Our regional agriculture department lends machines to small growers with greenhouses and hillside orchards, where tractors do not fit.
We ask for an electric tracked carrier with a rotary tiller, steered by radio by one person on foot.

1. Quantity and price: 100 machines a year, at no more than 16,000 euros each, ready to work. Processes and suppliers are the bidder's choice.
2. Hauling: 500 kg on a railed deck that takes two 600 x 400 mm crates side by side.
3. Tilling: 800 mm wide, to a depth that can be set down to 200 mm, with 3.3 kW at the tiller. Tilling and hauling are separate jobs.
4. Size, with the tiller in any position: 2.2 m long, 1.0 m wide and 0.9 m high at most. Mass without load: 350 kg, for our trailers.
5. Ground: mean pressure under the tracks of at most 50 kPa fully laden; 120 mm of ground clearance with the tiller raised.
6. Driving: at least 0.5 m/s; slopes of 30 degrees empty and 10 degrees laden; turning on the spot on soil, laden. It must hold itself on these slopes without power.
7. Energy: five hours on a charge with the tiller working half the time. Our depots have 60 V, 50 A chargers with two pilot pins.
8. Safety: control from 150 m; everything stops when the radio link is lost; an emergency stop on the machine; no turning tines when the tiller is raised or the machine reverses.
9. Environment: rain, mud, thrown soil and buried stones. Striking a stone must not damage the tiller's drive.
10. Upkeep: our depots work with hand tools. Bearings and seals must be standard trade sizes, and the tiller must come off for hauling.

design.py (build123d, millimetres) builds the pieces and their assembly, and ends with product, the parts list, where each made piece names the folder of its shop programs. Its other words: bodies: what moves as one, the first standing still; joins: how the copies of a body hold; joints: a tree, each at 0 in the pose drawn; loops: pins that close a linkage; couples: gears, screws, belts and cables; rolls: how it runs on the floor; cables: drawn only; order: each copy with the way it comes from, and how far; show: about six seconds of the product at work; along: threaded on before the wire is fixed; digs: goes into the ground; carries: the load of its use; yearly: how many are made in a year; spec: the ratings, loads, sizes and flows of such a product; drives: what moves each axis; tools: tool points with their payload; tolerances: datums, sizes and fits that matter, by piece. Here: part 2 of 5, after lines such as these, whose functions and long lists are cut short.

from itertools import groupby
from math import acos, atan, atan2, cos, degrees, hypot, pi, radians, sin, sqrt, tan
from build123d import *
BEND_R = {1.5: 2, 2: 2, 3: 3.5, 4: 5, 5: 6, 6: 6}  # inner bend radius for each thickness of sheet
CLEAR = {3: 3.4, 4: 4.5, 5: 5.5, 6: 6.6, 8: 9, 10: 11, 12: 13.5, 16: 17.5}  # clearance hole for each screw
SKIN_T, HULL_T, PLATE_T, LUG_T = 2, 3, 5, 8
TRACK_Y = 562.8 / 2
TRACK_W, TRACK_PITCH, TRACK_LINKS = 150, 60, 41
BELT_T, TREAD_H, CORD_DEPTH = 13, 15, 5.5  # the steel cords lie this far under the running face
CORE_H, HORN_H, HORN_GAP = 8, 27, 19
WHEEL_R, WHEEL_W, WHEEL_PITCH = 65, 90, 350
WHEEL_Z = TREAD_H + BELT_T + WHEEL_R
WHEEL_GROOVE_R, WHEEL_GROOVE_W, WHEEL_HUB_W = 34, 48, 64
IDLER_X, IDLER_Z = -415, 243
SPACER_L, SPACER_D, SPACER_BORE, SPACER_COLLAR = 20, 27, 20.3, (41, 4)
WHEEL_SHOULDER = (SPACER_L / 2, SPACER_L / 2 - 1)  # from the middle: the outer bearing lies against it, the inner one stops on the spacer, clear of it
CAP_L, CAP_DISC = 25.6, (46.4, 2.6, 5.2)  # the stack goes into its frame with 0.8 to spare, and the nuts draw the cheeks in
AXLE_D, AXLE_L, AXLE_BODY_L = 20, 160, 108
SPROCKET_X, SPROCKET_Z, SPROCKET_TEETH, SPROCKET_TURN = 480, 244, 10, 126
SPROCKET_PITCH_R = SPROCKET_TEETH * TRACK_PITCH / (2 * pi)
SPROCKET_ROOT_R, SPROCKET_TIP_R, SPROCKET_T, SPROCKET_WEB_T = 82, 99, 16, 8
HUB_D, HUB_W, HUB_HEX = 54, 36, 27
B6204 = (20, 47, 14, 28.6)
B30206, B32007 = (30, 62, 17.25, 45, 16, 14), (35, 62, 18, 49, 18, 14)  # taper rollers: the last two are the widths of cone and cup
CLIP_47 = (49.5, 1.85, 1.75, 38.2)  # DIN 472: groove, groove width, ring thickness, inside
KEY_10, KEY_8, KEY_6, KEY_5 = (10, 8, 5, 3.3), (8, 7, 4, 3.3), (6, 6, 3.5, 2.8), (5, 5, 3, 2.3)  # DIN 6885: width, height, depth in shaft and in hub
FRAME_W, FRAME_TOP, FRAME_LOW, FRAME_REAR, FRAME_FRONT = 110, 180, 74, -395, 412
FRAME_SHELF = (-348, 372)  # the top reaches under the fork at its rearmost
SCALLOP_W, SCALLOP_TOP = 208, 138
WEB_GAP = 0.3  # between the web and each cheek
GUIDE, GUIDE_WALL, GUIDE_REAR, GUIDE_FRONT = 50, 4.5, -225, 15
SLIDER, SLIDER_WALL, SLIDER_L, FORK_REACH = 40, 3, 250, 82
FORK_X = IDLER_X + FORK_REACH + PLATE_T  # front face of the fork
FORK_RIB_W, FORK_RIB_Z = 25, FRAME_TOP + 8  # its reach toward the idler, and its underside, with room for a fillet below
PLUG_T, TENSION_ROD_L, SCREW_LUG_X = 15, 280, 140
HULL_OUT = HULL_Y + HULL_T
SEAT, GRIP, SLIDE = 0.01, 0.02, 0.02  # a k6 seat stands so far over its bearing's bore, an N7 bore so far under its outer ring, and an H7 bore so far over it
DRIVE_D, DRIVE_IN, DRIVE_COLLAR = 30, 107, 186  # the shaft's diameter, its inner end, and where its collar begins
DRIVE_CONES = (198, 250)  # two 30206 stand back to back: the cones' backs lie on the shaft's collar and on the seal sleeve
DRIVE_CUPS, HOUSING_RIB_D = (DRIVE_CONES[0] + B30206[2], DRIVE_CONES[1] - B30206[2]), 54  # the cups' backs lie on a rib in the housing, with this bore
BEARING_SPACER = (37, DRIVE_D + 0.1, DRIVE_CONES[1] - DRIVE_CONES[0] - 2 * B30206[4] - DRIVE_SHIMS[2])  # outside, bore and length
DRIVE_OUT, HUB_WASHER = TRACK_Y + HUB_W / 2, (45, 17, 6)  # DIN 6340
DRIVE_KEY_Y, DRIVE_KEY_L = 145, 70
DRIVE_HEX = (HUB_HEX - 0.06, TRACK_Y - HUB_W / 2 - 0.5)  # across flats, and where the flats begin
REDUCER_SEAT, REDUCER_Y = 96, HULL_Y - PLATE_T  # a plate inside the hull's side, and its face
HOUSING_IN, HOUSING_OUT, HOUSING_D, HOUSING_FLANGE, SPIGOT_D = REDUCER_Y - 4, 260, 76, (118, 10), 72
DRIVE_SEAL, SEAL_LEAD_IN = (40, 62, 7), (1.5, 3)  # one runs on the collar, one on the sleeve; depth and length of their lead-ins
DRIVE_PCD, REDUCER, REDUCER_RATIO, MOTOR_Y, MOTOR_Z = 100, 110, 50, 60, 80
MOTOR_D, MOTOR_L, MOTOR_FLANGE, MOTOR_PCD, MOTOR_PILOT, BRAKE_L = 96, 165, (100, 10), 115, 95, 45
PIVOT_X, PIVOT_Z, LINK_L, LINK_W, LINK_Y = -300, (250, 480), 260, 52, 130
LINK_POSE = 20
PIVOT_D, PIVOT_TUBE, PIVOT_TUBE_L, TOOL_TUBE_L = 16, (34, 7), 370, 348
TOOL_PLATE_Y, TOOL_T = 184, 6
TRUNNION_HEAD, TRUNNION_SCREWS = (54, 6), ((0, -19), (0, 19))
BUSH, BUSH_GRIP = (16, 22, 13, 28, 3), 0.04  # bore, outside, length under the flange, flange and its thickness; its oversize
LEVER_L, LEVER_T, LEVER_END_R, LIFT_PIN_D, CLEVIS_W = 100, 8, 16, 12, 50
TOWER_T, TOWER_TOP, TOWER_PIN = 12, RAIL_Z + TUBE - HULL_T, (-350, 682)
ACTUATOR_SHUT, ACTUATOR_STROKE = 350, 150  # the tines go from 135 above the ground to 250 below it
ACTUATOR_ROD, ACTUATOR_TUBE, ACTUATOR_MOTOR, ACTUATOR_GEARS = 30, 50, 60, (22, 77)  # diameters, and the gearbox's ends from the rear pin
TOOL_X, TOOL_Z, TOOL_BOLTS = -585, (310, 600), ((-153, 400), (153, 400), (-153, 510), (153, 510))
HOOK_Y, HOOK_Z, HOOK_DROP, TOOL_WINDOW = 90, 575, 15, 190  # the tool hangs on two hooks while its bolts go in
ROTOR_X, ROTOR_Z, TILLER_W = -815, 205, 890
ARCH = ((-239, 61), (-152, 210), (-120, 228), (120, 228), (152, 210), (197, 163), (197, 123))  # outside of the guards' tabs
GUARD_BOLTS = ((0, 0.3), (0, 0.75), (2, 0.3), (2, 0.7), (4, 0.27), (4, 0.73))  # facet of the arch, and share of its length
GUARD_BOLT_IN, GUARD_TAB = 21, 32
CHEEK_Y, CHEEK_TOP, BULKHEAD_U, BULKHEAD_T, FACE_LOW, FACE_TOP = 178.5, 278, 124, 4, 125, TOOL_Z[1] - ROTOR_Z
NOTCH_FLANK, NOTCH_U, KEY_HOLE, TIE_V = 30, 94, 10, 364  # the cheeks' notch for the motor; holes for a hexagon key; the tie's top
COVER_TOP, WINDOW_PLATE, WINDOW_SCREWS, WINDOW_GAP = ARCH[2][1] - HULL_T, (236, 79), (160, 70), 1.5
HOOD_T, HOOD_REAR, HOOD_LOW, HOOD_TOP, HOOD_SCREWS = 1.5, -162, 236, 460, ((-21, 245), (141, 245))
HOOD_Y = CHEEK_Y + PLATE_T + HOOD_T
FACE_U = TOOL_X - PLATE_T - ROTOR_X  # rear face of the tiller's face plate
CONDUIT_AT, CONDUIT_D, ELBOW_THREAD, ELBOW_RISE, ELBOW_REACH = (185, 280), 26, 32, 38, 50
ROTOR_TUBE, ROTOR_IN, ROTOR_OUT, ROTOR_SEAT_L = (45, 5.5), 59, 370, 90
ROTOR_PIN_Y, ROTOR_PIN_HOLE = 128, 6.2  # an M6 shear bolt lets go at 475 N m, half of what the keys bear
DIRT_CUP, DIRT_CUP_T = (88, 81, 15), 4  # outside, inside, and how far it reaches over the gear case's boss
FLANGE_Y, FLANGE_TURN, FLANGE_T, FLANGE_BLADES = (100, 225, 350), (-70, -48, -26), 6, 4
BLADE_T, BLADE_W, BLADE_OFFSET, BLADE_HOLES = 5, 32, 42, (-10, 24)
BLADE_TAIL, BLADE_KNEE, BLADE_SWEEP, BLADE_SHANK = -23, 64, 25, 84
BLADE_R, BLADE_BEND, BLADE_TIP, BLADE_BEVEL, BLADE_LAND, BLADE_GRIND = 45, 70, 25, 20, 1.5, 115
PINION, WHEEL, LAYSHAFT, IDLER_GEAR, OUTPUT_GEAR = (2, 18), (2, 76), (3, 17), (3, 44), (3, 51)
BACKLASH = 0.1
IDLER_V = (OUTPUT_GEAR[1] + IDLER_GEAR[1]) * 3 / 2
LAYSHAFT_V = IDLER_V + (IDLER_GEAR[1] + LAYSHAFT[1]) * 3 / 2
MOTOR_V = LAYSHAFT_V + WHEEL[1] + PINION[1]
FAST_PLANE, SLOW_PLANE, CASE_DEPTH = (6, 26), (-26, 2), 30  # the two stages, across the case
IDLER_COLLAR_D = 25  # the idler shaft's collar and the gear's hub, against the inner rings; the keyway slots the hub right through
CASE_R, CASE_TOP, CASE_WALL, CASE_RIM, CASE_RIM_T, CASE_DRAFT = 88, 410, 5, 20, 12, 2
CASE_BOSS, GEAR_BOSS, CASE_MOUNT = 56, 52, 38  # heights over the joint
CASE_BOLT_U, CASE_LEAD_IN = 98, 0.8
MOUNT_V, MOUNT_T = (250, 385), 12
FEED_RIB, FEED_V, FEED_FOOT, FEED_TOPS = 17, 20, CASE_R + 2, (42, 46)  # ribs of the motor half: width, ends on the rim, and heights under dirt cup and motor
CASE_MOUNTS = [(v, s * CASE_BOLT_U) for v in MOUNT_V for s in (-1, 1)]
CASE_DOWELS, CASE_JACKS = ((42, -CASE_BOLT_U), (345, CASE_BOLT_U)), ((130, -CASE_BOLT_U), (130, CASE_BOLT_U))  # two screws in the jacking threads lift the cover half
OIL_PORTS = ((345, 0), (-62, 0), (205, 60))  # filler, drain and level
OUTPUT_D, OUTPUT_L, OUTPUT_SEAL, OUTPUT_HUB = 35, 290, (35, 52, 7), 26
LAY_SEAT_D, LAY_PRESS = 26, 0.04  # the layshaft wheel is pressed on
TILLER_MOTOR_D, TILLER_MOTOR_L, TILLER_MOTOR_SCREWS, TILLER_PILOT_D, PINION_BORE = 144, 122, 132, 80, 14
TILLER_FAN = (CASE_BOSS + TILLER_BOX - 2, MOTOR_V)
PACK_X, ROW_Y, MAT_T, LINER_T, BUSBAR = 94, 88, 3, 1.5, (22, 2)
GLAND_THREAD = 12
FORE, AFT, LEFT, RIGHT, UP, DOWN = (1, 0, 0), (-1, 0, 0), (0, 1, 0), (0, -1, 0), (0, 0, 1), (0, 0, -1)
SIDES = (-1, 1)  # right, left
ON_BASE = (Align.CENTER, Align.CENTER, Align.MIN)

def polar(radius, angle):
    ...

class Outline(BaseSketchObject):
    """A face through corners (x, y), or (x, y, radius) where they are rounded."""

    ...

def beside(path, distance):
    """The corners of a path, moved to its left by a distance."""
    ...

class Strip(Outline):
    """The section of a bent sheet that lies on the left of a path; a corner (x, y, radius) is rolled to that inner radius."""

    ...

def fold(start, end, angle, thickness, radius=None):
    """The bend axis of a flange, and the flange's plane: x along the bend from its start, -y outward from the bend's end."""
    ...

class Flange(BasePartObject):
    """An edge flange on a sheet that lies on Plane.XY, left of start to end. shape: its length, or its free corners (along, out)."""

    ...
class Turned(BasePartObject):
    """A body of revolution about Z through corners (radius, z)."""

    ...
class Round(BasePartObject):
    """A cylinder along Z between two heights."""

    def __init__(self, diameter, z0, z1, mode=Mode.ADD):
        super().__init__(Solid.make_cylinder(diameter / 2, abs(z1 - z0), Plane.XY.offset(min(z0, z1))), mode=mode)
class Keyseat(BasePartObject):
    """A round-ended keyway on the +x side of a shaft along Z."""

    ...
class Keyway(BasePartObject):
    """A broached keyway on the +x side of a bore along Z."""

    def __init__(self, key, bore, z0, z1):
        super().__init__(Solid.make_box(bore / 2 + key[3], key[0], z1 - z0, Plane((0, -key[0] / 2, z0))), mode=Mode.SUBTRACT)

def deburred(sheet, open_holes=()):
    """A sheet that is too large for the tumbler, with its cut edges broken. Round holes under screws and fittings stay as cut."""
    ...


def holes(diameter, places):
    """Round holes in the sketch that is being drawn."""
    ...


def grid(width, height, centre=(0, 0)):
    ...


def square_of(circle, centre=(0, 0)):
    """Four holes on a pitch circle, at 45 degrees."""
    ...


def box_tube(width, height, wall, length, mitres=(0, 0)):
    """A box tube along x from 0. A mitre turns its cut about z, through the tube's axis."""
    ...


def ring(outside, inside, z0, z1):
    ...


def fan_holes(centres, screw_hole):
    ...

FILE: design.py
# ---------------------------------------------------------------- running gear


def track_frame():
    half, (rear, front) = FRAME_W / 2, FRAME_SHELF
    rise = SCALLOP_TOP - FRAME_LOW
    scallop_r = (SCALLOP_W**2 / 4 + rise**2) / (2 * rise)
    shoulder = FRAME_TOP - PLATE_T - BEND_R[PLATE_T]
    with BuildPart() as frame:
        with BuildSketch(Plane.YZ.offset(FRAME_REAR)):
            Strip([(half, FRAME_LOW), (half, FRAME_TOP), (-half, FRAME_TOP), (-half, FRAME_LOW)], PLATE_T)
        extrude(amount=FRAME_FRONT - FRAME_REAR)
        with BuildSketch(Plane.XZ):
            Outline((FRAME_REAR, FRAME_LOW, 12), (FRAME_FRONT, FRAME_LOW, 8), (FRAME_FRONT, 135, 10), (front, shoulder - 6), (front, FRAME_TOP),
                    (rear, FRAME_TOP), (rear, shoulder - 2), (FRAME_REAR, shoulder - 12, 45))
            with Locations(*[(s * WHEEL_PITCH / 2, SCALLOP_TOP - scallop_r) for s in SIDES]):
                Circle(scallop_r, mode=Mode.SUBTRACT)
            holes(AXLE_D + 0.4, [(k * WHEEL_PITCH, WHEEL_Z) for k in (-1, 0, 1)])
        extrude(amount=FRAME_W, both=True, mode=Mode.INTERSECT)
    return frame.part


def make_track_frame():
    return deburred(track_frame())


def channel_web(height):
    """A plate between the cheeks of a track frame or fork, clear of their bends."""
    half, corner = FRAME_W / 2 - PLATE_T - WEB_GAP, BEND_R[PLATE_T] + 1
    with BuildPart() as web:
        with BuildSketch():
            Outline((-half, 0), (half, 0), (half, height, corner), (-half, height, corner))
        extrude(amount=PLATE_T)
    return web.part


def make_frame_web():  # stands in the channel in line with the rear cross member's rear wall, and takes the wheels' moment into its foot
    return channel_web(FRAME_TOP - PLATE_T - SCALLOP_TOP)


def make_guide_tube():
    return box_tube(GUIDE, GUIDE, GUIDE_WALL, GUIDE_FRONT - GUIDE_REAR)


def make_guide_cap():
    with BuildPart() as cap:
        with BuildSketch():
            RectangleRounded(GUIDE, GUIDE, 1.5 * GUIDE_WALL)
            holes(CLEAR[16] + 2.5, [(0, 0)])
            holes(5, [(0, 3 + GUIDE_WALL - GUIDE / 2)])  # drain
        extrude(amount=PLATE_T)
    return cap.part


def make_guide_gusset():
    half, inner = FRAME_W / 2 - 6, GUIDE / 2 + 0.1
    with BuildPart() as gusset:
        with BuildSketch():
            edge = [(inner, GUIDE + 0.1), (inner, 0), (half, 0), (half, 46, 16), (half - 22, 70, 24)]
            Outline(*edge, *[(-c[0], *c[1:]) for c in edge[::-1]])
        extrude(amount=LUG_T)
    return gusset.part


def make_screw_lug():
    with BuildPart() as lug:
        with BuildSketch():
            Outline((-42, 0), (42, 0), (42, 24, 20), (18, 52, 24), (-18, 52, 24), (-42, 24, 20))
            holes(CLEAR[16], [(0, GUIDE / 2)])
        extrude(amount=LUG_T)
    return lug.part


def make_idler_fork():
    """About the idler's axis."""
    half, front = FRAME_W / 2, FORK_X - IDLER_X
    low, high = FRAME_TOP + 1 - IDLER_Z, 28
    with BuildPart() as fork:
        with BuildSketch(Plane.XY.offset(low)):
            Strip([(-28, -half), (front, -half), (front, half), (-28, half)], PLATE_T)
        extrude(amount=high - low)
        with BuildSketch(Plane.XZ):
            Outline((-28, high, 14), (-28, -20, 14), (25, low, 20), (front, low), (front, high))
            holes(AXLE_D + 0.4, [(0, 0)])
        extrude(amount=FRAME_W, both=True, mode=Mode.INTERSECT)
        with BuildSketch(Plane.YZ.offset(front)):
            Outline((-34, high), (-20, 6, 6), (20, 6, 6), (34, high))
        extrude(amount=-PLATE_T, mode=Mode.SUBTRACT)
    return fork.part


def make_fork_rib():  # welded into the fork from above and below; it takes the track's pull from the cheeks into the slider
    return channel_web(FORK_RIB_W)


def make_slider():
    return box_tube(SLIDER, SLIDER, SLIDER_WALL, SLIDER_L)


def make_slider_plug():
    with BuildPart() as plug:
        with BuildSketch():
            RectangleRounded(SLIDER - 2 * SLIDER_WALL - 0.2, SLIDER - 2 * SLIDER_WALL - 0.2, 3)
            holes(16, [(0, 0)])
        extrude(amount=PLUG_T)
    return plug.part


def wheel_profile(seat):
    """Half of a wheel's section from its middle plane: the bore and dish, then the rim and groove."""
    hub, rim = WHEEL_HUB_W / 2, WHEEL_W / 2
    bore = (B6204[1] - GRIP) / 2
    inside = [(bore - 2.5, 0), (bore - 2.5, seat), (bore, seat), (bore, hub - 0.8), (bore + 0.8, hub), (WHEEL_R - 9, hub, 3), (WHEEL_R - 6, rim)]
    outside = [(WHEEL_R - 1.5, rim), (WHEEL_R, rim - 1.5), (WHEEL_R, WHEEL_GROOVE_W / 2), (WHEEL_GROOVE_R, WHEEL_GROOVE_W / 2 - 6.5, 5), (WHEEL_GROOVE_R, 0)]
    return inside, outside


WHEEL_CLIP_Z = SPACER_L / 2 + B6204[2]


def make_road_wheel():
    """The outer bearing locates it, between shoulder and circlip. The inner one is driven in by both its rings until it meets the spacer."""
    outer, inner = [sum(wheel_profile(seat), [])[1:-1] for seat in WHEEL_SHOULDER]
    with BuildPart() as wheel:
        Turned(*outer, *[(c[0], -c[1], *c[2:]) for c in inner[::-1]])
        Round(CLIP_47[0], WHEEL_CLIP_Z, WHEEL_CLIP_Z + CLIP_47[1], mode=Mode.SUBTRACT)
    return wheel.part


AXLE_SEAT_R = AXLE_D / 2 - 0.01  # the inner rings slide on and are clamped


def axle_profile():
    end, body = AXLE_L / 2, AXLE_BODY_L / 2
    half = [(AXLE_SEAT_R, body - 1), (AXLE_SEAT_R - 1, body), (8, body), (8, end - 1.5), (6.5, end)]
    return [(r, -z) for r, z in half[::-1]] + half


def shaft(profile):
    with BuildPart() as body:
        Turned((0, profile[0][1]), *profile, (0, profile[-1][1]))
    return body.part


def make_wheel_axle():
    return shaft(axle_profile())


def collared(length, diameter, start, end):
    """The outside of a spacer with a collar."""
    r, collar = SPACER_D / 2, diameter / 2
    return [(r, 0), (r, start), (collar, start), (collar, end), (r, end), (r, length)]


SPACER_PROFILE = collared(SPACER_L, SPACER_COLLAR[0], (SPACER_L - SPACER_COLLAR[1]) / 2, (SPACER_L + SPACER_COLLAR[1]) / 2)
CAP_PROFILE = collared(CAP_L, *CAP_DISC)


def sleeve(profile):
    r, length = SPACER_BORE / 2, profile[-1][1]
    with BuildPart() as body:
        Turned(*profile, (r + 0.5, length), (r, length - 0.5), (r, 0.5), (r + 0.5, 0))
    return body.part


def make_wheel_spacer():  # its collar keeps it in line for the axle
    return sleeve(SPACER_PROFILE)


def make_wheel_cap():  # its disc stands in the wheel's bore and keeps the mud from the bearing
    return sleeve(CAP_PROFILE)


def sprocket_blank():
    """The casting: a toothed rim and three ribbed spokes round a web with three windows, drafted from the middle plane."""
    rim_r, hub_r = SPROCKET_ROOT_R - 11, HUB_D / 2
    with BuildSketch() as bays:
        Circle(rim_r)
        Circle(hub_r, mode=Mode.SUBTRACT)
        with PolarLocations(rim_r / 2, 3):
            Rectangle(rim_r + 2, 11, mode=Mode.SUBTRACT)
        fillet(bays.vertices(), 8)
    with BuildSketch() as windows:
        Circle(rim_r - 9)
        Circle(hub_r + 5, mode=Mode.SUBTRACT)
        with PolarLocations(rim_r / 2, 3):
            Rectangle(rim_r + 2, 29, mode=Mode.SUBTRACT)
        fillet(windows.vertices(), 6)
    with BuildSketch() as rim:
        Circle(SPROCKET_ROOT_R)
        with PolarLocations(0, SPROCKET_TEETH):
            Outline((SPROCKET_ROOT_R - 6, -16), (SPROCKET_TIP_R, -7, 4), (SPROCKET_TIP_R, 7, 4), (SPROCKET_ROOT_R - 6, 16))
        fillet([v for v in rim.vertices() if abs(hypot(v.X, v.Y) - SPROCKET_ROOT_R) < 0.01], 4)
    with BuildPart() as blank:
        extrude(rim.sketch, SPROCKET_T / 2, taper=2)
        extrude(Plane.XY.offset(SPROCKET_T / 2) * bays.sketch, (SPROCKET_WEB_T - SPROCKET_T) / 2, taper=8, mode=Mode.SUBTRACT)
        extrude(Plane.XY.offset(SPROCKET_WEB_T / 2) * windows.sketch, -SPROCKET_WEB_T / 2, taper=3, mode=Mode.SUBTRACT)
        Cone(hub_r - 1, hub_r - 2, HUB_W / 2, align=ON_BASE)
        fillet([edge for face in blank.faces().filter_by(Plane.XY).group_by(Axis.Z)[1] for edge in face.outer_wire().edges()], 2)
        mirror(about=Plane.XY)
    return blank.part


def make_sprocket():
    r, half = HUB_HEX / 2, HUB_W / 2
    with BuildPart() as sprocket:
        add(sprocket_blank())
        with BuildSketch():
            RegularPolygon(r, 6, major_radius=False)
        extrude(amount=HUB_W, both=True, mode=Mode.SUBTRACT)
        with Locations(Rot(0, 0, 0), Rot(180, 0, 0)):
            Turned((0, half - 1.2), (r - 0.2, half - 1.2), (r + 1, half), (0, half), mode=Mode.SUBTRACT)
    return sprocket.part


def track_arcs():
    """Where the cords wrap each wheel, anticlockwise from the sprocket: centre, radius, first and last angle."""
    wrap = WHEEL_R + CORD_DEPTH
    wheels = [(Vector(SPROCKET_X, SPROCKET_Z), SPROCKET_PITCH_R), (Vector(IDLER_X, IDLER_Z), wrap), (Vector(-WHEEL_PITCH, WHEEL_Z), wrap), (Vector(WHEEL_PITCH, WHEEL_Z), wrap)]
    leaves = [degrees(atan2((q - p).Y, (q - p).X) - acos((r - s) / (q - p).length)) for (p, r), (q, s) in zip(wheels, wheels[1:] + wheels[:1])]
    return [(p, r, leaves[k - 1], leaves[k - 1] + (leaves[k] - leaves[k - 1]) % 360) for k, (p, r) in enumerate(wheels)]


def track_station(links):
    """The place on the cords so many links on from the gap that points forward on the sprocket: x along the track, z outward."""
    arcs, runs = track_arcs(), []
    for (p, r, a, b), (q, s, c, _) in zip(arcs, arcs[1:] + arcs[:1]):
        runs.append((r * radians(b - a), (q + polar(s, c) - p - polar(r, b)).length))
    loop = sum(arc + line for arc, line in runs)
    left = (links * loop / TRACK_LINKS + arcs[0][1] * radians(-arcs[0][2] % 360)) % loop
    for (p, r, a, b), (arc, line) in zip(arcs, runs):
        if left <= arc + line:
            angle = a + degrees(min(left, arc) / r)
            return Plane(p + polar(r, angle) + polar(max(left - arc, 0), angle + 90), x_dir=polar(1, angle + 90), z_dir=polar(1, angle)).location
        left -= arc + line


def track_outline(out):
    arcs = track_arcs()
    with BuildSketch() as face:
        with BuildLine():
            for (p, r, a, b), (q, s, c, _) in zip(arcs, arcs[1:] + arcs[:1]):
                ThreePointArc(*[p + polar(r + out, angle) for angle in (a, (a + b) / 2, b)])
                Line(p + polar(r + out, b), q + polar(s + out, c))
        make_face()
    return face.sketch


def make_track():
    """Drawn in x and z: a rubber belt with staggered lugs, a window for each tooth and a steel core with two guide horns in each link."""
    skin, gap = BELT_T - CORD_DEPTH, HORN_GAP / 2
    with BuildPart() as lug:
        with BuildSketch(Plane.XY.offset(skin - 4)):
            Outline((-14, TRACK_W / 2 - 0.5), (-14, 44), (-4, 34), (-4, 12), (22, 12), (22, 42), (14, 50), (14, TRACK_W / 2 - 0.5))
        extrude(amount=TREAD_H + 4, taper=12)
    with BuildPart() as core:
        for s in SIDES:
            with BuildSketch(Plane((0, s * (gap + 6), 2 - CORD_DEPTH))):
                Rectangle(24, 12)
            with BuildSketch(Plane((0, s * (gap + 4.5), -CORD_DEPTH - HORN_H))):
                Rectangle(11, 5)
            loft()
        with Locations((0, 0, -CORD_DEPTH - CORE_H)):
            Box(16, HORN_GAP + 6, CORE_H + 2, align=ON_BASE)
    with BuildPart() as track:
        extrude(track_outline(skin) - track_outline(-CORD_DEPTH), TRACK_W / 2, both=True)
        with Locations(*[track_station(k + 0.5) for k in range(TRACK_LINKS)]):
            Box(32, HORN_GAP - 1, 2 * BELT_T, mode=Mode.SUBTRACT)
        with Locations(*[track_station(k) for k in range(TRACK_LINKS)]):
            add(core.part)
        with Locations(*[track_station(k / 2) * Rot(0, 0, 180 * k) for k in range(2 * TRACK_LINKS)]):
            add(lug.part)
        split(bisect_by=Plane.XZ, keep=Keep.BOTTOM)  # lugs flatten on the ground
    return track.part


# ---------------------------------------------------------------- track drive

DRIVE_SEAT_R = (DRIVE_D + SEAT) / 2


def drive_shaft_profile():
    r, land = DRIVE_SEAT_R, DRIVE_SEAL[0] / 2
    collar = [(land - SEAL_LEAD_IN[0], DRIVE_COLLAR), (land, DRIVE_COLLAR + SEAL_LEAD_IN[1]), (land, DRIVE_CONES[0])]
    end = DRIVE_OUT + HUB_WASHER[2] + 22
    return [(r - 1, DRIVE_IN), (r, DRIVE_IN + 1), (r, DRIVE_COLLAR), *collar, (r, DRIVE_CONES[0]),
            (r, DRIVE_OUT - 1.6), (r - 0.6, DRIVE_OUT - 1), (8, DRIVE_OUT - 1), (8, end - 1.5), (6.5, end)]


def make_drive_shaft():
    """The sprocket's nut clamps hub, sleeve, cones, shims and spacer against the collar, whose seal land is induction-hardened."""
    with BuildPart() as body:
        add(shaft(drive_shaft_profile()))
        Keyseat(KEY_8, DRIVE_D, DRIVE_KEY_Y, DRIVE_KEY_L)
        with BuildSketch(Plane.XY.offset(DRIVE_HEX[1])):
            Circle(DRIVE_D)
            RegularPolygon(DRIVE_HEX[0] / 2, 6, major_radius=False, mode=Mode.SUBTRACT)
        extrude(amount=HUB_W, mode=Mode.SUBTRACT)
    return body.part


def housing_profile():
    """Outside, then bore, each from the spigot outward. A cup and a seal are pressed in from each end, and the room between the seals is packed with EP2 lithium grease."""
    flange_r, flange_out = HOUSING_FLANGE[0] / 2, HULL_OUT + HOUSING_FLANGE[1]
    spigot, seat, rib = SPIGOT_D / 2 - 0.03, (B30206[1] - GRIP) / 2, HOUSING_RIB_D / 2
    outside = [(spigot - 0.8, HOUSING_IN), (spigot, HOUSING_IN + 0.8), (spigot, HULL_OUT), (flange_r, HULL_OUT), (flange_r, flange_out - 1), (flange_r - 1, flange_out),
               (HOUSING_D / 2, flange_out), (HOUSING_D / 2, HOUSING_OUT - 2), (HOUSING_D / 2 - 2, HOUSING_OUT)]
    bore = [(seat + 0.8, HOUSING_IN), (seat, HOUSING_IN + 0.8), (seat, DRIVE_CUPS[0]), (rib, DRIVE_CUPS[0]),
            (rib, DRIVE_CUPS[1]), (seat, DRIVE_CUPS[1]), (seat, HOUSING_OUT - 0.8), (seat + 0.8, HOUSING_OUT)]
    return outside, bore


def make_bearing_housing():
    outside, bore = housing_profile()
    with BuildPart() as housing:
        Turned(*outside, *bore[::-1])
        with Locations(*square_of(DRIVE_PCD)):
            Round(CLEAR[8], HULL_OUT, HOUSING_OUT, mode=Mode.SUBTRACT)
    return housing.part


def bearing_spacer_bore():
    r, length = BEARING_SPACER[1] / 2, BEARING_SPACER[2]
    return [(r + 0.5, 0), (r, 0.5), (r, length - 0.5), (r + 0.5, length)]


def make_bearing_spacer():  # stands between the cones with the shims, so that the nut's force passes no roller
    with BuildPart() as spacer:
        Turned((BEARING_SPACER[0] / 2, BEARING_SPACER[2]), (BEARING_SPACER[0] / 2, 0), *bearing_spacer_bore())
    return spacer.part


def sleeve_profile():
    start, end = DRIVE_CONES[1], TRACK_Y - HUB_W / 2
    r, bore = DRIVE_SEAL[0] / 2, DRIVE_D / 2 + 0.03
    outside = [(r - 0.5, start), (r, start + 1), (r, end - SEAL_LEAD_IN[1]), (r - SEAL_LEAD_IN[0], end)]
    return outside, [(bore + 0.4, start), (bore, start + 0.4), (bore, end - 0.4), (bore + 0.4, end)]


def make_seal_sleeve():
    outside, bore = sleeve_profile()
    with BuildPart() as sleeve:
        Turned(*outside, *bore[::-1])
    return sleeve.part

def make_reducer_case():
    """z outward along the output, x up along the input."""
    neck = Plane((0, 0, MOTOR_Y), x_dir=UP, z_dir=FORE)
    with BuildPart() as case:
        with BuildSketch(Plane.XY.offset(REDUCER_Y)):
            RectangleRounded(REDUCER, REDUCER, 8)
        extrude(amount=-18)
        Round(REDUCER - 4, MOTOR_Y, REDUCER_Y - 18)
        with BuildSketch(neck.offset(-REDUCER / 2)):
            RectangleRounded(REDUCER, REDUCER, 8)
        extrude(amount=REDUCER / 2 + MOTOR_Z)
        Round(SPIGOT_D, HOUSING_IN - 1, REDUCER_Y, mode=Mode.SUBTRACT)
        Round(56.2, DRIVE_IN - 8, HOUSING_IN - 4, mode=Mode.SUBTRACT)
        Round(40, DRIVE_IN, REDUCER_Y, mode=Mode.SUBTRACT)
        Round(30.2, MOTOR_Y - 18, DRIVE_IN, mode=Mode.SUBTRACT)
        with Locations(*square_of(DRIVE_PCD)):
            Round(8, REDUCER_Y - 17, REDUCER_Y, mode=Mode.SUBTRACT)
        with Locations(neck):
            Round(36.2, 0, MOTOR_Z, mode=Mode.SUBTRACT)
            Round(MOTOR_PILOT, MOTOR_Z - 4, MOTOR_Z, mode=Mode.SUBTRACT)
            with Locations(*square_of(MOTOR_PCD)):
                Round(8, MOTOR_Z - 17, MOTOR_Z, mode=Mode.SUBTRACT)
    return case.part


def make_reducer_output():
    with BuildPart() as output:
        Round(56, DRIVE_IN - 7.9, HOUSING_IN - 4.1)
        Round(30, MOTOR_Y - 17.9, DRIVE_IN - 7)
        Round(DRIVE_D + 0.03, DRIVE_IN - 1, REDUCER_Y, mode=Mode.SUBTRACT)  # F7: slides on the k6 shaft, and the key carries the torque
        Keyway(KEY_8, DRIVE_D, DRIVE_IN - 1, REDUCER_Y)
    return output.part


def make_reducer_input():
    """From the motor's flange."""
    with BuildPart() as hub:
        Round(36, 15.2 - MOTOR_Z, -3.4)
        Round(19.02, -36, 0, mode=Mode.SUBTRACT)
        Keyway(KEY_6, 19, -36, 0)
    return hub.part


def make_traction_stator():
    with BuildPart() as stator:
        with BuildSketch():
            RectangleRounded(MOTOR_FLANGE[0], MOTOR_FLANGE[0], 8)
            holes(CLEAR[8], square_of(MOTOR_PCD))
        extrude(amount=MOTOR_FLANGE[1])
        Round(MOTOR_PILOT - 0.04, -3, 0)
        Round(MOTOR_D, MOTOR_FLANGE[1], MOTOR_L)
        with Locations((MOTOR_D / 2 + 14, 0, MOTOR_L - 30)):
            Box(40, 36, 36)  # terminal box for phases and Hall sensors
        Round(19.2, -3, MOTOR_L, mode=Mode.SUBTRACT)
        Round(50, 24, MOTOR_L - 20, mode=Mode.SUBTRACT)
    return stator.part


def make_traction_rotor():
    with BuildPart() as rotor:
        Round(19, -35, MOTOR_L + 20)
        Round(49, 24.1, MOTOR_L - 20.1)
        with Locations((9, 0, -20)):
            Box(6, 6, 25)  # key
    return rotor.part


def make_traction_brake():
    with BuildPart() as brake:
        Turned((9.6, MOTOR_L), (MOTOR_D / 2, MOTOR_L), (MOTOR_D / 2, MOTOR_L + BRAKE_L, 4), (0, MOTOR_L + BRAKE_L), (0, MOTOR_L + 22), (9.6, MOTOR_L + 22))
    return brake.part


# ---------------------------------------------------------------- hitch


def link_plate():
    with BuildPart() as link:
        with BuildSketch():
            with Locations((LINK_L / 2, 0)):
                SlotCenterToCenter(LINK_L, LINK_W)
            holes(PIVOT_TUBE[0] + 0.4, [(0, 0), (LINK_L, 0)])
        extrude(amount=LUG_T / 2, both=True)
    return link.part


def make_link_plate():
    return deburred(link_plate())


def bush_tube(length):
    half = length / 2
    with BuildPart() as tube:
        add(ring(PIVOT_TUBE[0], PIVOT_TUBE[0] - 2 * PIVOT_TUBE[1], -half, half))
        for s in SIDES:
            floor = half - BUSH[2] - 2
            Turned((0, s * half), (BUSH[1] / 2, s * half), (BUSH[1] / 2, s * floor), (BUSH[1] / 2 - 0.25, s * floor), (0, s * (floor - 6.5)), mode=Mode.SUBTRACT)
    return tube.part


def make_pivot_tube():
    return bush_tube(PIVOT_TUBE_L)


def make_tool_tube():  # shorter, so that the tool plate passes between the tracks
    return bush_tube(TOOL_TUBE_L)


def make_lift_lever():
    hub = LINK_W / 2
    side = degrees(acos((hub - LEVER_END_R) / LEVER_L))
    with BuildPart() as lever:
        with BuildSketch():
            with BuildLine():
                ends = [CenterArc((0, 0), hub, side, 360 - 2 * side), CenterArc((LEVER_L, 0), LEVER_END_R, -side, 2 * side)]
                for k in (0, 1):
                    Line(ends[k] @ 1, ends[k - 1] @ 0)
            make_face()
            holes(PIVOT_TUBE[0] + 0.4, [(0, 0)])
            holes(LIFT_PIN_D + 0.3, [(LEVER_L, 0)])
        extrude(amount=LEVER_T / 2, both=True)
    return lever.part


def trunnion_profile():
    r, head, tip = PIVOT_D / 2 - 0.04, TRUNNION_HEAD[0] / 2, PIVOT_TUBE_L / 2 - BUSH[2] - 1 - HULL_OUT
    return [(r - 1, tip), (r, tip + 1), (r, 0), (head, 0), (head, TRUNNION_HEAD[1] - 0.5), (head - 0.5, TRUNNION_HEAD[1])]


def make_trunnion():
    with BuildPart() as trunnion:
        add(shaft(trunnion_profile()))
        with Locations(*TRUNNION_SCREWS):
            Round(CLEAR[6], 0, TRUNNION_HEAD[1], mode=Mode.SUBTRACT)
    return trunnion.part


def on_link(pivot_z, along):
    """x and z of a point on a link frame."""
    return Vector(PIVOT_X, pivot_z) + polar(along, 180 - LINK_POSE)


def tool_plate():
    half = TOOL_PLATE_Y
    eyes = [on_link(z, LINK_L) for z in PIVOT_Z]
    front = eyes[0].X + 28
    with BuildPart() as plate:
        with BuildSketch(Plane.XY.offset(TOOL_Z[0])):
            Strip([(front, half), (TOOL_X, half), (TOOL_X, -half), (front, -half)], TOOL_T)
        extrude(amount=TOOL_Z[1] - TOOL_Z[0])
        with BuildSketch(Plane.XZ):
            Outline((TOOL_X, TOOL_Z[0]), (front, TOOL_Z[0], 22), (front, TOOL_Z[1], 22), (TOOL_X, TOOL_Z[1]))
            holes(PIVOT_D + 0.2, eyes)
            holes(6, [eye + Vector(screw) for eye in eyes for screw in TRUNNION_SCREWS])
        extrude(amount=half, both=True, mode=Mode.INTERSECT)
        with BuildSketch(Plane.YZ.offset(TOOL_X)):
            with Locations(*TOOL_BOLTS):
                Circle(CLEAR[12] / 2)
            with Locations((0, sum(TOOL_Z) / 2)):
                RectangleRounded(TOOL_WINDOW, TOOL_WINDOW, 30)
            for s in SIDES:  # notches that lead the tool's hooks in
                edge = [(LUG_T / 2 + 0.5, HOOK_Z), (LUG_T / 2 + 0.5, HOOK_Z + 8), (LUG_T / 2 + 10, TOOL_Z[1])]
                Outline(*[(s * HOOK_Y + y, z) for y, z in edge], *[(s * HOOK_Y - y, z) for y, z in edge[::-1]])
        extrude(amount=TOOL_T, mode=Mode.SUBTRACT)
    return plate.part


def make_tool_plate():
    return deburred(tool_plate())


def make_tool_hook():  # welded into the face plate from behind
    throat, tip, top = TOOL_X + TOOL_T + 0.5, HOOK_Z - HOOK_DROP, TOOL_Z[1] - 2
    with BuildPart() as hook:
        with BuildSketch():
            Outline((TOOL_X - PLATE_T - 8, HOOK_Z), (throat, HOOK_Z), (throat, HOOK_Z - 7), (throat + 4, tip), (throat + 12, tip, 2), (throat + 12, top, 6), (TOOL_X - PLATE_T - 8, top, 4))
        extrude(amount=LUG_T / 2, both=True)
    return hook.part


def make_actuator_housing():
    """From the rear pin along z, with the motor at -y."""
    (low, high), end = ACTUATOR_GEARS, ACTUATOR_SHUT - 25
    with BuildPart() as housing:
        with BuildSketch(Plane.XY.offset(low)):
            with Locations((0, -ACTUATOR_MOTOR / 2)):
                SlotCenterToCenter(ACTUATOR_MOTOR, ACTUATOR_MOTOR + 6, rotation=90)
        extrude(amount=high - low)
        Round(ACTUATOR_TUBE, high, end)
        Round(ACTUATOR_TUBE + 3, end - 14, end)  # wiper
        with Locations((0, -ACTUATOR_MOTOR)):
            Round(ACTUATOR_MOTOR - 4, high, high + 135)
        with BuildSketch(Plane.XZ):  # fork
            Outline((-16, low), (16, low), (16, -16, 16), (-16, -16, 16))
            holes(LIFT_PIN_D + 0.2, [(0, 0)])
        extrude(amount=CLEVIS_W / 2, both=True)
        Box(CLEVIS_W, TOWER_T + 0.8, 2 * low - 1, mode=Mode.SUBTRACT)
        Round(ACTUATOR_ROD + 0.3, high - 2, ACTUATOR_SHUT, mode=Mode.SUBTRACT)
    return housing.part


def make_actuator_rod():
    """From the front pin."""
    r, tail = ACTUATOR_ROD / 2, ACTUATOR_GEARS[1] - ACTUATOR_SHUT
    with BuildPart() as rod:
        Turned((0, tail), (r, tail), (r, r, 2), (0, r))
        with Locations(Rot(90, 0, 0)):
            Round(LIFT_PIN_D + 0.2, -r, r, mode=Mode.SUBTRACT)
    return rod.part


# ---------------------------------------------------------------- tiller frame

COVER_Y = TILLER_W / 2 - HULL_T - BEND_R[HULL_T] - 0.5


def arch(depth):
    """The corners of the arch so far under the outside of the guards' tabs."""
    return beside(ARCH, -depth)


def guard_bolts(y, depth=0):
    """A plane on the arch at each guard bolt, z outward."""
    planes = []
    for facet, share in GUARD_BOLTS:
        a, b = Vector(ARCH[facet]), Vector(ARCH[facet + 1])
        out = (b - a).normalized().rotate(Axis.Z, 90)
        p = a + (b - a) * share - out * depth
        planes.append(Plane((p.X, y, p.Y), x_dir=LEFT, z_dir=(out.X, 0, out.Y)))
    return planes


def rotor_cover():
    with BuildPart() as cover:
        with BuildSketch(Plane.XZ):
            Strip(arch(HULL_T)[::-1], SKIN_T)
        extrude(amount=COVER_Y, both=True)
        for s in SIDES:
            with Locations(*guard_bolts(s * (TILLER_W / 2 - GUARD_BOLT_IN))):
                Round(CLEAR[8], -10, 0, mode=Mode.SUBTRACT)
        with BuildSketch(Plane.XY.offset(COVER_TOP)):
            RectangleRounded(2 * (CASE_R + CASE_RIM + 2), 2 * (CASE_BOSS + 4), 20)  # window for the gear case
            with Locations(*grid(WINDOW_SCREWS[0], 2 * WINDOW_SCREWS[1])):
                Circle(CLEAR[5] / 2)
        extrude(amount=-SKIN_T, mode=Mode.SUBTRACT)
    return cover.part


def make_rotor_cover():
    return deburred(rotor_cover())


def round_the_case(gap, width):
    """Half a collar that follows the gear case's rim, wall and layshaft boss at a gap."""
    rim, wall, boss = CASE_R + CASE_RIM + gap, CASE_R + gap, (B6204[1] + 13) / 2 + gap
    half = [(WINDOW_PLATE[0] / 2, width, 4), (WINDOW_PLATE[0] / 2, 0.2), (rim, 0.2), (rim, CASE_RIM_T + gap), (wall, CASE_RIM_T + gap, 3),
            (wall, CASE_DEPTH + CASE_WALL + gap, 4), (boss, CASE_DEPTH + CASE_WALL + gap, 2), (boss, GEAR_BOSS + gap)]
    return half + [(-c[0], *c[1:]) for c in half[::-1]]


def make_window_plate():  # two of them close the cover's window round the gear case
    with BuildPart() as plate:
        with BuildSketch():
            Outline(*round_the_case(WINDOW_GAP, WINDOW_PLATE[1]))
            holes(CLEAR[5], [(s * WINDOW_SCREWS[0] / 2, WINDOW_SCREWS[1]) for s in SIDES])
        extrude(amount=SKIN_T)
    return plate.part


def make_window_seal():  # stuck on a window plate; its lip bears on the casting
    with BuildPart() as seal:
        with BuildSketch():
            Outline(*round_the_case(-1, WINDOW_SCREWS[1] - 7))
        extrude(amount=MAT_T)
    return seal.part


def side_guard(hand):
    """Drawn in u and v, with a tab folded inward over each facet of the arch."""
    rim = arch(HULL_T + BEND_R[HULL_T])
    with BuildPart() as guard:
        with BuildSketch():
            Outline(*rim, (50, 24, 6), (-76, 24, 6))
            Circle(58, mode=Mode.SUBTRACT)
            for k, length in enumerate((22, 44, 52, 52, 44, 22)):
                with Locations(polar(72 + length / 2, 40 + 20 * k)):
                    SlotOverall(length + 8, 9, rotation=40 + 20 * k, mode=Mode.SUBTRACT)
        extrude(amount=HULL_T)
        for a, b in zip(rim, rim[1:]):
            step = (b - a).normalized() * 1.6
            Flange(b - step, a + step, -90, HULL_T, GUARD_TAB - HULL_T - BEND_R[HULL_T])
        with Locations(*[Plane.XZ.location.inverse() * p.location for p in guard_bolts(GUARD_BOLT_IN - HULL_T)]):
            Round(CLEAR[8], -HULL_T, 0, mode=Mode.SUBTRACT)
        if hand > 0:
            mirror(about=Plane.XY, mode=Mode.REPLACE)
    return guard.part


def make_right_side_guard():
    return deburred(side_guard(-1))


def make_left_side_guard():
    return deburred(side_guard(1))


def tiller_cheek():
    """Stands on the cover and carries both bulkheads to the face plate. The motor goes in through its notch; its tail has a rectangular socket for a drag bar."""
    seat, notch_r, flank = arch(HULL_T), TILLER_MOTOR_D / 2 + 2, tan(radians(NOTCH_FLANK))
    heel = seat[1] + (seat[0] - seat[1]).normalized() * 40
    apex = MOTOR_V - notch_r / cos(radians(NOTCH_FLANK))
    notch = [(BULKHEAD_U - 6, TIE_V + 6, 4), (NOTCH_U, apex + NOTCH_U * flank, 10), (0, apex, notch_r), ((apex - CHEEK_TOP) / flank, CHEEK_TOP, 20)]  # under the hood
    with BuildPart() as cheek:
        with BuildSketch():
            Outline(heel, *seat[1:-1], (seat[-1].X, FACE_LOW + 5), (FACE_U, FACE_LOW + 5), (FACE_U, TIE_V + 6), *notch,
                    (HOOD_REAR + 4, CHEEK_TOP, 6), (HOOD_REAR + 4, HOOD_LOW + 6), (-270, HOOD_LOW + 6, 5), (-270, 192, 5))
            with Locations((-238, 219)):
                RectangleRounded(28, 18, 2, mode=Mode.SUBTRACT)
            holes(5, HOOD_SCREWS)
            holes(KEY_HOLE, [(s * u, v) for u, v in ((CASE_BOLT_U, MOUNT_V[0]), (TILLER_MOTOR_SCREWS / 2, MOTOR_V - TILLER_MOTOR_SCREWS / 2)) for s in SIDES])
            holes(ELBOW_THREAD + 0.3, [CONDUIT_AT])
        extrude(amount=PLATE_T / 2, both=True)
    return cheek.part


def make_tiller_cheek():
    return deburred(tiller_cheek())


def make_frame_tie():  # closes front bulkhead, cheeks and face plate to a box
    with BuildPart() as tie:
        with BuildSketch():
            Rectangle(FACE_U - BULKHEAD_U - BULKHEAD_T, 2 * CHEEK_Y, align=(Align.MIN, Align.CENTER))
        extrude(amount=-SKIN_T)
    return tie.part


def face_plate():
    with BuildPart() as plate:
        with BuildSketch():
            with Locations((0, (FACE_LOW + FACE_TOP) / 2)):
                RectangleRounded(2 * (CHEEK_Y + PLATE_T), FACE_TOP - FACE_LOW, 4)
            holes(CLEAR[12], [(y, z - ROTOR_Z) for y, z in TOOL_BOLTS])
            with Locations((0, sum(TOOL_Z) / 2 + 25 - ROTOR_Z)):
                RectangleRounded(TOOL_WINDOW, TOOL_WINDOW - 50, 30, mode=Mode.SUBTRACT)  # the fan's air leaves here and through the hood's vents
            with Locations(*[(s * HOOK_Y, FACE_TOP) for s in SIDES]):
                Rectangle(LUG_T + 0.3, 2 * (TOOL_Z[1] - HOOK_Z), mode=Mode.SUBTRACT)
        extrude(amount=PLATE_T)
    return plate.part


def make_face_plate():
    return deburred(face_plate())


def cover_height(u):
    a, b = arch(HULL_T)[3:5]
    return a.Y + (b.Y - a.Y) * (u - a.X) / (b.X - a.X)


def make_bulkhead():  # the rear one carries the fan, and the motor's lead passes the front one; water leaves by their cut corners
    foot, top = cover_height(BULKHEAD_U), MOUNT_V[1] + 22
    with BuildPart() as bulkhead:
        with BuildSketch():
            Outline((-CHEEK_Y, foot + 12), (12 - CHEEK_Y, foot), (CHEEK_Y - 12, foot), (CHEEK_Y, foot + 12), (CHEEK_Y, top - 12, 8), (-62, top, 12), (-62, TIE_V - 8),
                    (-CHEEK_Y, CHEEK_TOP))
            fan_holes([TILLER_FAN], 4)
            with Locations((8, MOTOR_V - 6)):
                SlotOverall(110, 50, rotation=90, mode=Mode.SUBTRACT)
        extrude(amount=BULKHEAD_T / 2, both=True)
    return bulkhead.part


def make_gearbox_lug():
    low, high = MOUNT_V[0] - 16, MOUNT_V[1] + 16
    with BuildPart() as lug:
        with BuildSketch():
            Outline((CASE_BOLT_U - 14, low, 10), (BULKHEAD_U, low), (BULKHEAD_U, high), (CASE_BOLT_U - 14, high, 10))
            holes(CLEAR[8], [(CASE_BOLT_U, v) for v in MOUNT_V])
            with Locations((CASE_BOLT_U - 14, sum(MOUNT_V) / 2)):
                SlotOverall(MOUNT_V[1] - MOUNT_V[0] - 40, 44, rotation=90, mode=Mode.SUBTRACT)  # lets a key reach the case screw
        extrude(amount=MOUNT_T / 2, both=True)
    return lug.part


def motor_hood():
    """With its top on z = 0 to HOOD_T; sides, louvred rear and a front lip are folded down."""
    back = HOOD_T + BEND_R[HOOD_T]
    x0, x1, y = HOOD_REAR + back, FACE_U + PLATE_T - back, HOOD_Y - back
    drop, lip = HOOD_TOP - HOOD_LOW - back, HOOD_TOP - FACE_TOP - back - 1
    top = HOOD_TOP - HOOD_T
    with BuildPart() as hood:
        with BuildSketch():
            Outline((x0, -y), (x1, -y), (x1, y), (x0, y))
            with Locations((x0, -y), (x1, -y), (x1, y), (x0, y)):
                Circle(1.5, mode=Mode.SUBTRACT)  # corner reliefs
        extrude(amount=HOOD_T)
        side, end = x1 - x0 - 3, 2 * y - 3
        Flange((x0 + 1.5, -y), (x1 - 1.5, -y), -90, HOOD_T, [(side + 3.3, 3), (side + 3.3, drop), (-3.3, drop), (-3.3, 3)])
        Flange((x1 - 1.5, y), (x0 + 1.5, y), -90, HOOD_T, [(side + 3.3, 3), (side + 3.3, drop), (-3.3, drop), (-3.3, 3)])
        Flange((x0, y - 1.5), (x0, 1.5 - y), -90, HOOD_T, [(end + 3.3, 3), (end + 3.3, drop - 7), (-3.3, drop - 7), (-3.3, 3)])
        Flange((x1, 1.5 - y), (x1, y - 1.5), -90, HOOD_T, [(end + 3.3, 3), (end + 3.3, lip), (-3.3, lip), (-3.3, 3)])
        with BuildSketch(Plane.XZ):
            for k in range(1, 9):  # slanting vents that fill a triangle
                with Locations((HOOD_REAR + 28 + 9.5 * k, -24 - 9.5 * k)):
                    SlotCenterToCenter(19 * k * sqrt(2), 6, rotation=45)
            with Locations(*[(u, v - top) for u, v in HOOD_SCREWS]):
                Circle(CLEAR[5] / 2)
        extrude(amount=HOOD_Y, both=True, mode=Mode.SUBTRACT)
        with BuildSketch(Plane.XZ):
            with Locations((CONDUIT_AT[0], HOOD_LOW - top)):  # the hood lifts off past the conduit's elbow
                SlotCenterToCenter(2 * (CONDUIT_AT[1] - HOOD_LOW), ELBOW_THREAD + 14, rotation=90)
        extrude(amount=-HOOD_Y, mode=Mode.SUBTRACT)
        with BuildSketch(Plane.YZ.offset(HOOD_REAR)):
            with Locations((0, -drop / 2)):
                with GridLocations(150, 18, 2, 9):
                    SlotOverall(136, 8)
        extrude(amount=HOOD_T, mode=Mode.SUBTRACT)
    return hood.part


def make_motor_hood():
    return deburred(motor_hood())


def make_conduit_elbow():
    """From the cheek's face, with its mouth toward x."""
    bend = ELBOW_RISE - 10
    with BuildPart() as elbow:
        hexagon(ELBOW_THREAD + 4, 7)
        shank(ELBOW_THREAD, GLAND_THREAD)
        Round(ELBOW_THREAD - 6, -GLAND_THREAD, 7, mode=Mode.SUBTRACT)
        with BuildLine(Plane.XZ):
            FilletPolyline((0, 7), (0, ELBOW_RISE), (ELBOW_REACH, ELBOW_RISE), radius=bend)
        with BuildSketch(Plane.XY.offset(7)):
            Circle(ELBOW_THREAD / 2 + 1)
            Circle(ELBOW_THREAD / 2 - 3, mode=Mode.SUBTRACT)
        sweep()
        with Locations(Plane((ELBOW_REACH, 0, ELBOW_RISE), z_dir=AFT)):
            Round(ELBOW_THREAD + 8, 0, 18)  # cap nut with the conduit's clamp
            Round(CONDUIT_D + 0.4, 0, 18, mode=Mode.SUBTRACT)
    return elbow.part


# ---------------------------------------------------------------- tiller rotor


def make_rotor_tube():
    with BuildPart() as tube:
        add(ring(ROTOR_TUBE[0], ROTOR_TUBE[0] - 2 * ROTOR_TUBE[1], ROTOR_IN, ROTOR_OUT))
        Round(OUTPUT_D, ROTOR_IN, ROTOR_IN + ROTOR_SEAT_L, mode=Mode.SUBTRACT)
        Turned((0, ROTOR_IN), (OUTPUT_D / 2 + 1, ROTOR_IN), (OUTPUT_D / 2, ROTOR_IN + 1), (0, ROTOR_IN + 1), mode=Mode.SUBTRACT)
        with Locations(Location((0, 0, ROTOR_PIN_Y), (0, 90, 0))):
            Round(ROTOR_PIN_HOLE, -30, 30, mode=Mode.SUBTRACT)
    return tube.part


def make_rotor_cap():
    with BuildPart() as cap:
        with BuildSketch():
            Circle(ROTOR_TUBE[0] / 2 - 2)
        extrude(amount=HULL_T)
    return cap.part


def cup_profile():
    """Outside from the back, and inside from the mouth."""
    outside, inside, bore, mouth, back = DIRT_CUP[0] / 2, DIRT_CUP[1] / 2, ROTOR_TUBE[0] / 2 + 0.2, ROTOR_IN - DIRT_CUP[2], ROTOR_IN + DIRT_CUP_T
    return [(outside - 2, back), (outside, back - 2), (outside, mouth)], [(inside + 0.8, mouth), (inside, mouth + 0.8), (inside, ROTOR_IN), (bore, ROTOR_IN), (bore, back)]


def make_dirt_cup():  # turns round the gear case's boss, and keeps soil and grass from the seal
    outside, inside = cup_profile()
    with BuildPart() as cup:
        Turned(*outside, *inside)
    return cup.part


def blade_seats():
    """The bolt holes of a flange, two for each blade."""
    return [Vector(a, BLADE_OFFSET).rotate(Axis.Z, -360 * k / FLANGE_BLADES) for k in range(FLANGE_BLADES) for a in BLADE_HOLES]


def make_blade_flange():
    with BuildPart() as flange:
        with BuildSketch():
            RectangleRounded(2 * BLADE_OFFSET + BLADE_W, 2 * BLADE_OFFSET + BLADE_W, 36)
            holes(ROTOR_TUBE[0] + 0.4, [(0, 0)])
            holes(CLEAR[10], blade_seats())
        extrude(amount=FLANGE_T / 2, both=True)
    return flange.part


BLADE_HEEL = Vector(BLADE_KNEE, BLADE_OFFSET) + polar(BLADE_SHANK, -BLADE_SWEEP)  # where the tip's bend starts
BLADE_EDGE = [BLADE_HEEL + polar(s * BLADE_W / 2, 90 - BLADE_SWEEP) for s in SIDES]  # back, then cutting edge


def blade_tip_plane():
    return fold(*BLADE_EDGE, BLADE_BEND, BLADE_T, BLADE_R)[1]


def blade_bevels():
    """For shank and tip: a plane on the underside with x along the cutting edge and the metal on +y."""
    tip = blade_tip_plane()
    return [Plane(BLADE_EDGE[1], x_dir=polar(1, 180 - BLADE_SWEEP)), Plane(tip.from_local_coords((BLADE_W, 0, 0)), x_dir=tip.y_dir, z_dir=tip.z_dir)]


def blade(hand, ground=True):
    """A sickle about the rotor's axis, whose tip curls to +z or -z."""
    path = [(BLADE_TAIL, BLADE_OFFSET), (BLADE_KNEE, BLADE_OFFSET), BLADE_HEEL]
    outer, inner = beside(path, BLADE_W / 2), beside(path, -BLADE_W / 2)
    rise = BLADE_T - BLADE_LAND
    with BuildPart() as body:
        with BuildSketch():
            Outline((*tuple(outer[0])[:2], 6), (*tuple(outer[1])[:2], 136), outer[2], inner[2], (*tuple(inner[1])[:2], 104), (*tuple(inner[0])[:2], 6))
            holes(CLEAR[10], [(a, BLADE_OFFSET) for a in BLADE_HOLES])
        extrude(amount=BLADE_T)
        Flange(*BLADE_EDGE, BLADE_BEND, BLADE_T, BLADE_TIP, BLADE_R)
        for plane in blade_bevels() if ground else []:
            with BuildSketch(Plane(plane.origin, x_dir=plane.y_dir, z_dir=plane.x_dir)):
                Outline((-1, -1), ((rise + 1) / tan(radians(BLADE_BEVEL)), -1), (-1, rise + tan(radians(BLADE_BEVEL))))
            extrude(amount=BLADE_GRIND, both=True, mode=Mode.SUBTRACT)
        if hand < 0:
            mirror(about=Plane.XY, mode=Mode.REPLACE)
    return body.part


def make_right_blade():
    return blade(-1)


def make_left_blade():
    return blade(1)


# ---------------------------------------------------------------- tiller gearbox


def gear_outline(gear):
    """Involute teeth of 20 degrees, one on +x."""
    module, teeth = gear
    pitch = module * teeth / 2
    base, tip, root = pitch * cos(radians(20)), pitch + module, pitch - 1.25 * module
    involute = lambda r: degrees(tan(acos(min(base / r, 1))) - acos(min(base / r, 1)))
    half = lambda r: 90 / teeth - degrees(BACKLASH / 2 / pitch) + involute(pitch) - involute(r)
    start = max(base, root)
    radii = [start + (tip - start) * k / 4 for k in range(5)]
    edges = []
    for k in range(teeth):
        turn = 360 * k / teeth
        for s in SIDES:
            edges.append(Edge.make_spline([polar(r, turn + s * half(r)) for r in radii]))
            if root < base:
                edges.append(Edge.make_line(polar(root, turn + s * half(root)), polar(base, turn + s * half(root))))
        edges.append(Edge.make_three_point_arc(*[polar(tip, turn + s * half(tip)) for s in (-1, 0, 1)]))
        edges.append(Edge.make_three_point_arc(polar(root, turn + half(root)), polar(root, turn + 180 / teeth), polar(root, turn + 360 / teeth - half(root))))
    return Face(Wire.combine(edges)[0])


def tip_radius(gear):
    return gear[0] * (gear[1] / 2 + 1)


GEARS = {  # teeth, the plane they run in, bore, key, hub diameter, the hub's reach, and the lightening holes' diameter and circle
    "Motor pinion": (PINION, (FAST_PLANE[0] - 1, FAST_PLANE[1] + 1), PINION_BORE, KEY_5, None, None, None),
    "Layshaft wheel": (WHEEL, FAST_PLANE, LAY_SEAT_D, KEY_8, None, None, (25, 92)),
    "Idler gear": (IDLER_GEAR, SLOW_PLANE, B6204[0], KEY_6, IDLER_COLLAR_D, (0.2 - CASE_DEPTH, SLOW_PLANE[0]), (24, 76)),
    "Output gear": (OUTPUT_GEAR, SLOW_PLANE, OUTPUT_D, KEY_10, 54, (SLOW_PLANE[1], OUTPUT_HUB), (25, 98)),
}


def web_holes(circle):
    return [polar(circle / 2, angle) for angle in range(30, 360, 60)]


def spur_gear(name):
    gear, plane, bore, key, hub_d, hub, web = GEARS[name]
    z0, z1 = min(plane + (hub or ())), max(plane + (hub or ()))
    with BuildPart() as body:
        extrude(Plane.XY.offset(plane[0]) * gear_outline(gear), plane[1] - plane[0], dir=UP)
        if hub:
            Round(hub_d, *hub)
        Turned((0, z0), (bore / 2 + 0.5, z0), (bore / 2, z0 + 0.5), (bore / 2, z1 - 0.5), (bore / 2 + 0.5, z1), (0, z1), mode=Mode.SUBTRACT)
        Keyway(key, bore, z0, z1)
        if web:
            with Locations(*web_holes(web[1])):
                Round(web[0], *plane, mode=Mode.SUBTRACT)
    return body.part


def make_motor_pinion():
    return spur_gear("Motor pinion")


def make_layshaft_wheel():
    return spur_gear("Layshaft wheel")


def make_idler_gear():
    return spur_gear("Idler gear")


def make_output_gear():
    return spur_gear("Output gear")


JOURNAL_R, JOURNAL_END = (B6204[0] + SEAT) / 2, CASE_DEPTH + B6204[2]
LAY_TEETH = (SLOW_PLANE[0] - 1, SLOW_PLANE[1] + 1)
LAY_KEY, SLOW_KEY, OUTPUT_KEY = (sum(FAST_PLANE) / 2 + 0.5, 18), (sum(SLOW_PLANE) / 2 - 1, 25), (0, 50)  # middle and length
LAY_SEAT_R, OUTPUT_SEAT_R = (LAY_SEAT_D + LAY_PRESS) / 2, (OUTPUT_D + SEAT) / 2


def journal_profile(*middle):
    return [(JOURNAL_R - 0.8, -JOURNAL_END), (JOURNAL_R, 0.8 - JOURNAL_END), (JOURNAL_R, middle[0][1]), *middle, (JOURNAL_R, middle[-1][1]), (JOURNAL_R, JOURNAL_END - 0.8), (JOURNAL_R - 0.8, JOURNAL_END)]


def layshaft_profile(radius):
    end = CASE_DEPTH - 0.2
    return journal_profile((13, -end), (13, LAY_TEETH[0]), (radius, LAY_TEETH[0]), (radius, LAY_TEETH[1]), (17, LAY_TEETH[1]), (17, FAST_PLANE[0]),
                           (LAY_SEAT_R, FAST_PLANE[0]), (LAY_SEAT_R, end - 1), (LAY_SEAT_R - 0.3, end))


def make_layshaft():
    with BuildPart() as body:
        add(shaft(layshaft_profile(18)))
        extrude(Plane.XY.offset(LAY_TEETH[0]) * gear_outline(LAYSHAFT), LAY_TEETH[1] - LAY_TEETH[0], dir=UP)
        Keyseat(KEY_8, LAY_SEAT_D, *LAY_KEY)
    return body.part


def idler_shaft_profile():
    return journal_profile((IDLER_COLLAR_D / 2, SLOW_PLANE[1]), (IDLER_COLLAR_D / 2, CASE_DEPTH - 0.2))


def make_idler_shaft():
    with BuildPart() as body:
        add(shaft(idler_shaft_profile()))
        Keyseat(KEY_6, B6204[0], *SLOW_KEY)
    return body.part


def output_shaft_profile():
    r, stub, end, collar = OUTPUT_SEAT_R, OUTPUT_D / 2 - 0.04, OUTPUT_L / 2, 21.5
    half = [(r, ROTOR_IN - 2), (stub, ROTOR_IN - 1), (stub, end - 4), (stub - 1.5, end)]
    return [*[(x, -z) for x, z in half[::-1]], (r, OUTPUT_HUB), (collar, OUTPUT_HUB), (collar, CASE_DEPTH), (r, CASE_DEPTH), *half]


def make_output_shaft():
    with BuildPart() as body:
        add(shaft(output_shaft_profile()))
        Keyseat(KEY_10, OUTPUT_D, *OUTPUT_KEY)
        with Locations(*[Location((0, 0, s * ROTOR_PIN_Y), (0, 90, 0)) for s in SIDES]):
            Round(ROTOR_PIN_HOLE, -OUTPUT_D, OUTPUT_D, mode=Mode.SUBTRACT)
    return body.part


def case_outline(grow):
    """x up from the rotor's axis."""
    r = CASE_R + grow
    with BuildSketch() as face:
        Outline((-r, -r, r), (CASE_TOP + grow, -r, 20 + grow), (CASE_TOP + grow, r, 20 + grow), (-r, r, r))
    return face.sketch


MOUNT_THREAD, MOTOR_THREAD = 18, 15
MOTOR_SCREWS = grid(TILLER_MOTOR_SCREWS, TILLER_MOTOR_SCREWS, (MOTOR_V, 0))
CASE_SEATS = ((0, B32007[1] - GRIP, B32007[2]), *[(v, B6204[1] + SLIDE, B6204[2]) for v in (IDLER_V, LAYSHAFT_V)])  # place, bore and depth


def case_hollow(stock):
    with BuildPart() as hollow:
        extrude(Plane.XY.offset(-stock) * case_outline(stock * tan(radians(CASE_DRAFT)) - CASE_WALL), CASE_DEPTH + stock, taper=CASE_DRAFT)
        fillet(hollow.edges().group_by(Axis.Z)[-1], 3)
    return hollow.part

def feed_ribs():
    """Plans of the ribs that tie the output boss, and the motor's bosses, to the rim. They are thick enough to feed these as the casting freezes."""
    output = [[(0, 0), (FEED_V, s * FEED_FOOT)] for s in SIDES]
    motor = [[(MOTOR_V, 0), screw, (v, FEED_FOOT * u / CASE_BOLT_U)] for screw, (v, u) in zip(MOTOR_SCREWS, CASE_MOUNTS)]
    plans = []
    for paths in (output, motor):
        with BuildSketch(Plane.XY.offset(CASE_RIM_T - 1)) as plan:
            for a, b in [leg for path in paths for leg in zip(path, path[1:])]:
                SlotCenterPoint((Vector(a) + Vector(b)) / 2, b, FEED_RIB)
        plans.append(plan.sketch)
    return plans


def case_casting(motor_side, stock=0, cored=True):
    """A half of the gear case as cast, from its joint outward, with stock on the faces that are machined."""
    slope, back = tan(radians(CASE_DRAFT)), CASE_DEPTH + CASE_WALL

    def boss(diameter, z0, z1):
        Turned((0, z0), (diameter / 2 + (z1 - z0) * slope, z0), (diameter / 2, z1), (0, z1))

    def rooted(diameter, top):
        """A boss on the back wall, with its fillet."""
        root = diameter / 2 + (top - back) * slope
        Turned((0, CASE_DEPTH), (root + 2, CASE_DEPTH), (root + 2, back), (root, back, 2), (diameter / 2, top), (0, top))

    with BuildPart() as case:
        extrude(case_outline(CASE_RIM), CASE_RIM_T, taper=CASE_DRAFT)
        extrude(case_outline(0), back, taper=CASE_DRAFT)
        fillet(case.faces().filter_by(Plane.XY).sort_by(Axis.Z)[1].inner_wires()[0].edges(), 3)
        fillet(case.edges().group_by(Axis.Z)[-1], 5)
        if motor_side:
            for plan, top in zip(feed_ribs(), FEED_TOPS):
                extrude(plan, top - CASE_RIM_T + 1, taper=CASE_DRAFT)
                fillet(case.edges(Select.NEW), 2)
        else:
            with Locations(*[(v, u * 0.92) for v, u in CASE_MOUNTS]):
                boss(14, CASE_RIM_T - 1, back - 5)
        with Locations(*CASE_MOUNTS):
            boss(17, CASE_RIM_T - 1, CASE_DEPTH + 1 if motor_side else CASE_MOUNT + stock)
        rooted(B32007[1] + 14, CASE_BOSS + stock)
        with Locations((IDLER_V, 0), (LAYSHAFT_V, 0)):
            rooted(B6204[1] + 13, GEAR_BOSS)
        if motor_side:
            with Locations((MOTOR_V, 0)):
                rooted(TILLER_PILOT_D + 18, CASE_BOSS + stock)
            with Locations(*MOTOR_SCREWS):
                boss(18, CASE_DEPTH, CASE_BOSS + stock)
        else:
            with Locations(*OIL_PORTS):
                rooted(28, CASE_BOSS + stock)
        if stock:
            extrude(case_outline(CASE_RIM), -stock, taper=CASE_DRAFT)
        if cored:
            add(case_hollow(stock), mode=Mode.SUBTRACT)
    return case.part


def dowel_holes(motor_side):
    return [(v, u if motor_side else -u) for v, u in CASE_DOWELS]


def blind_m8(depth):
    Turned((0, 0), (4, 0), (4, depth), (3.4, depth), (3.4, depth + 4), (0, depth + 5.2), mode=Mode.SUBTRACT)
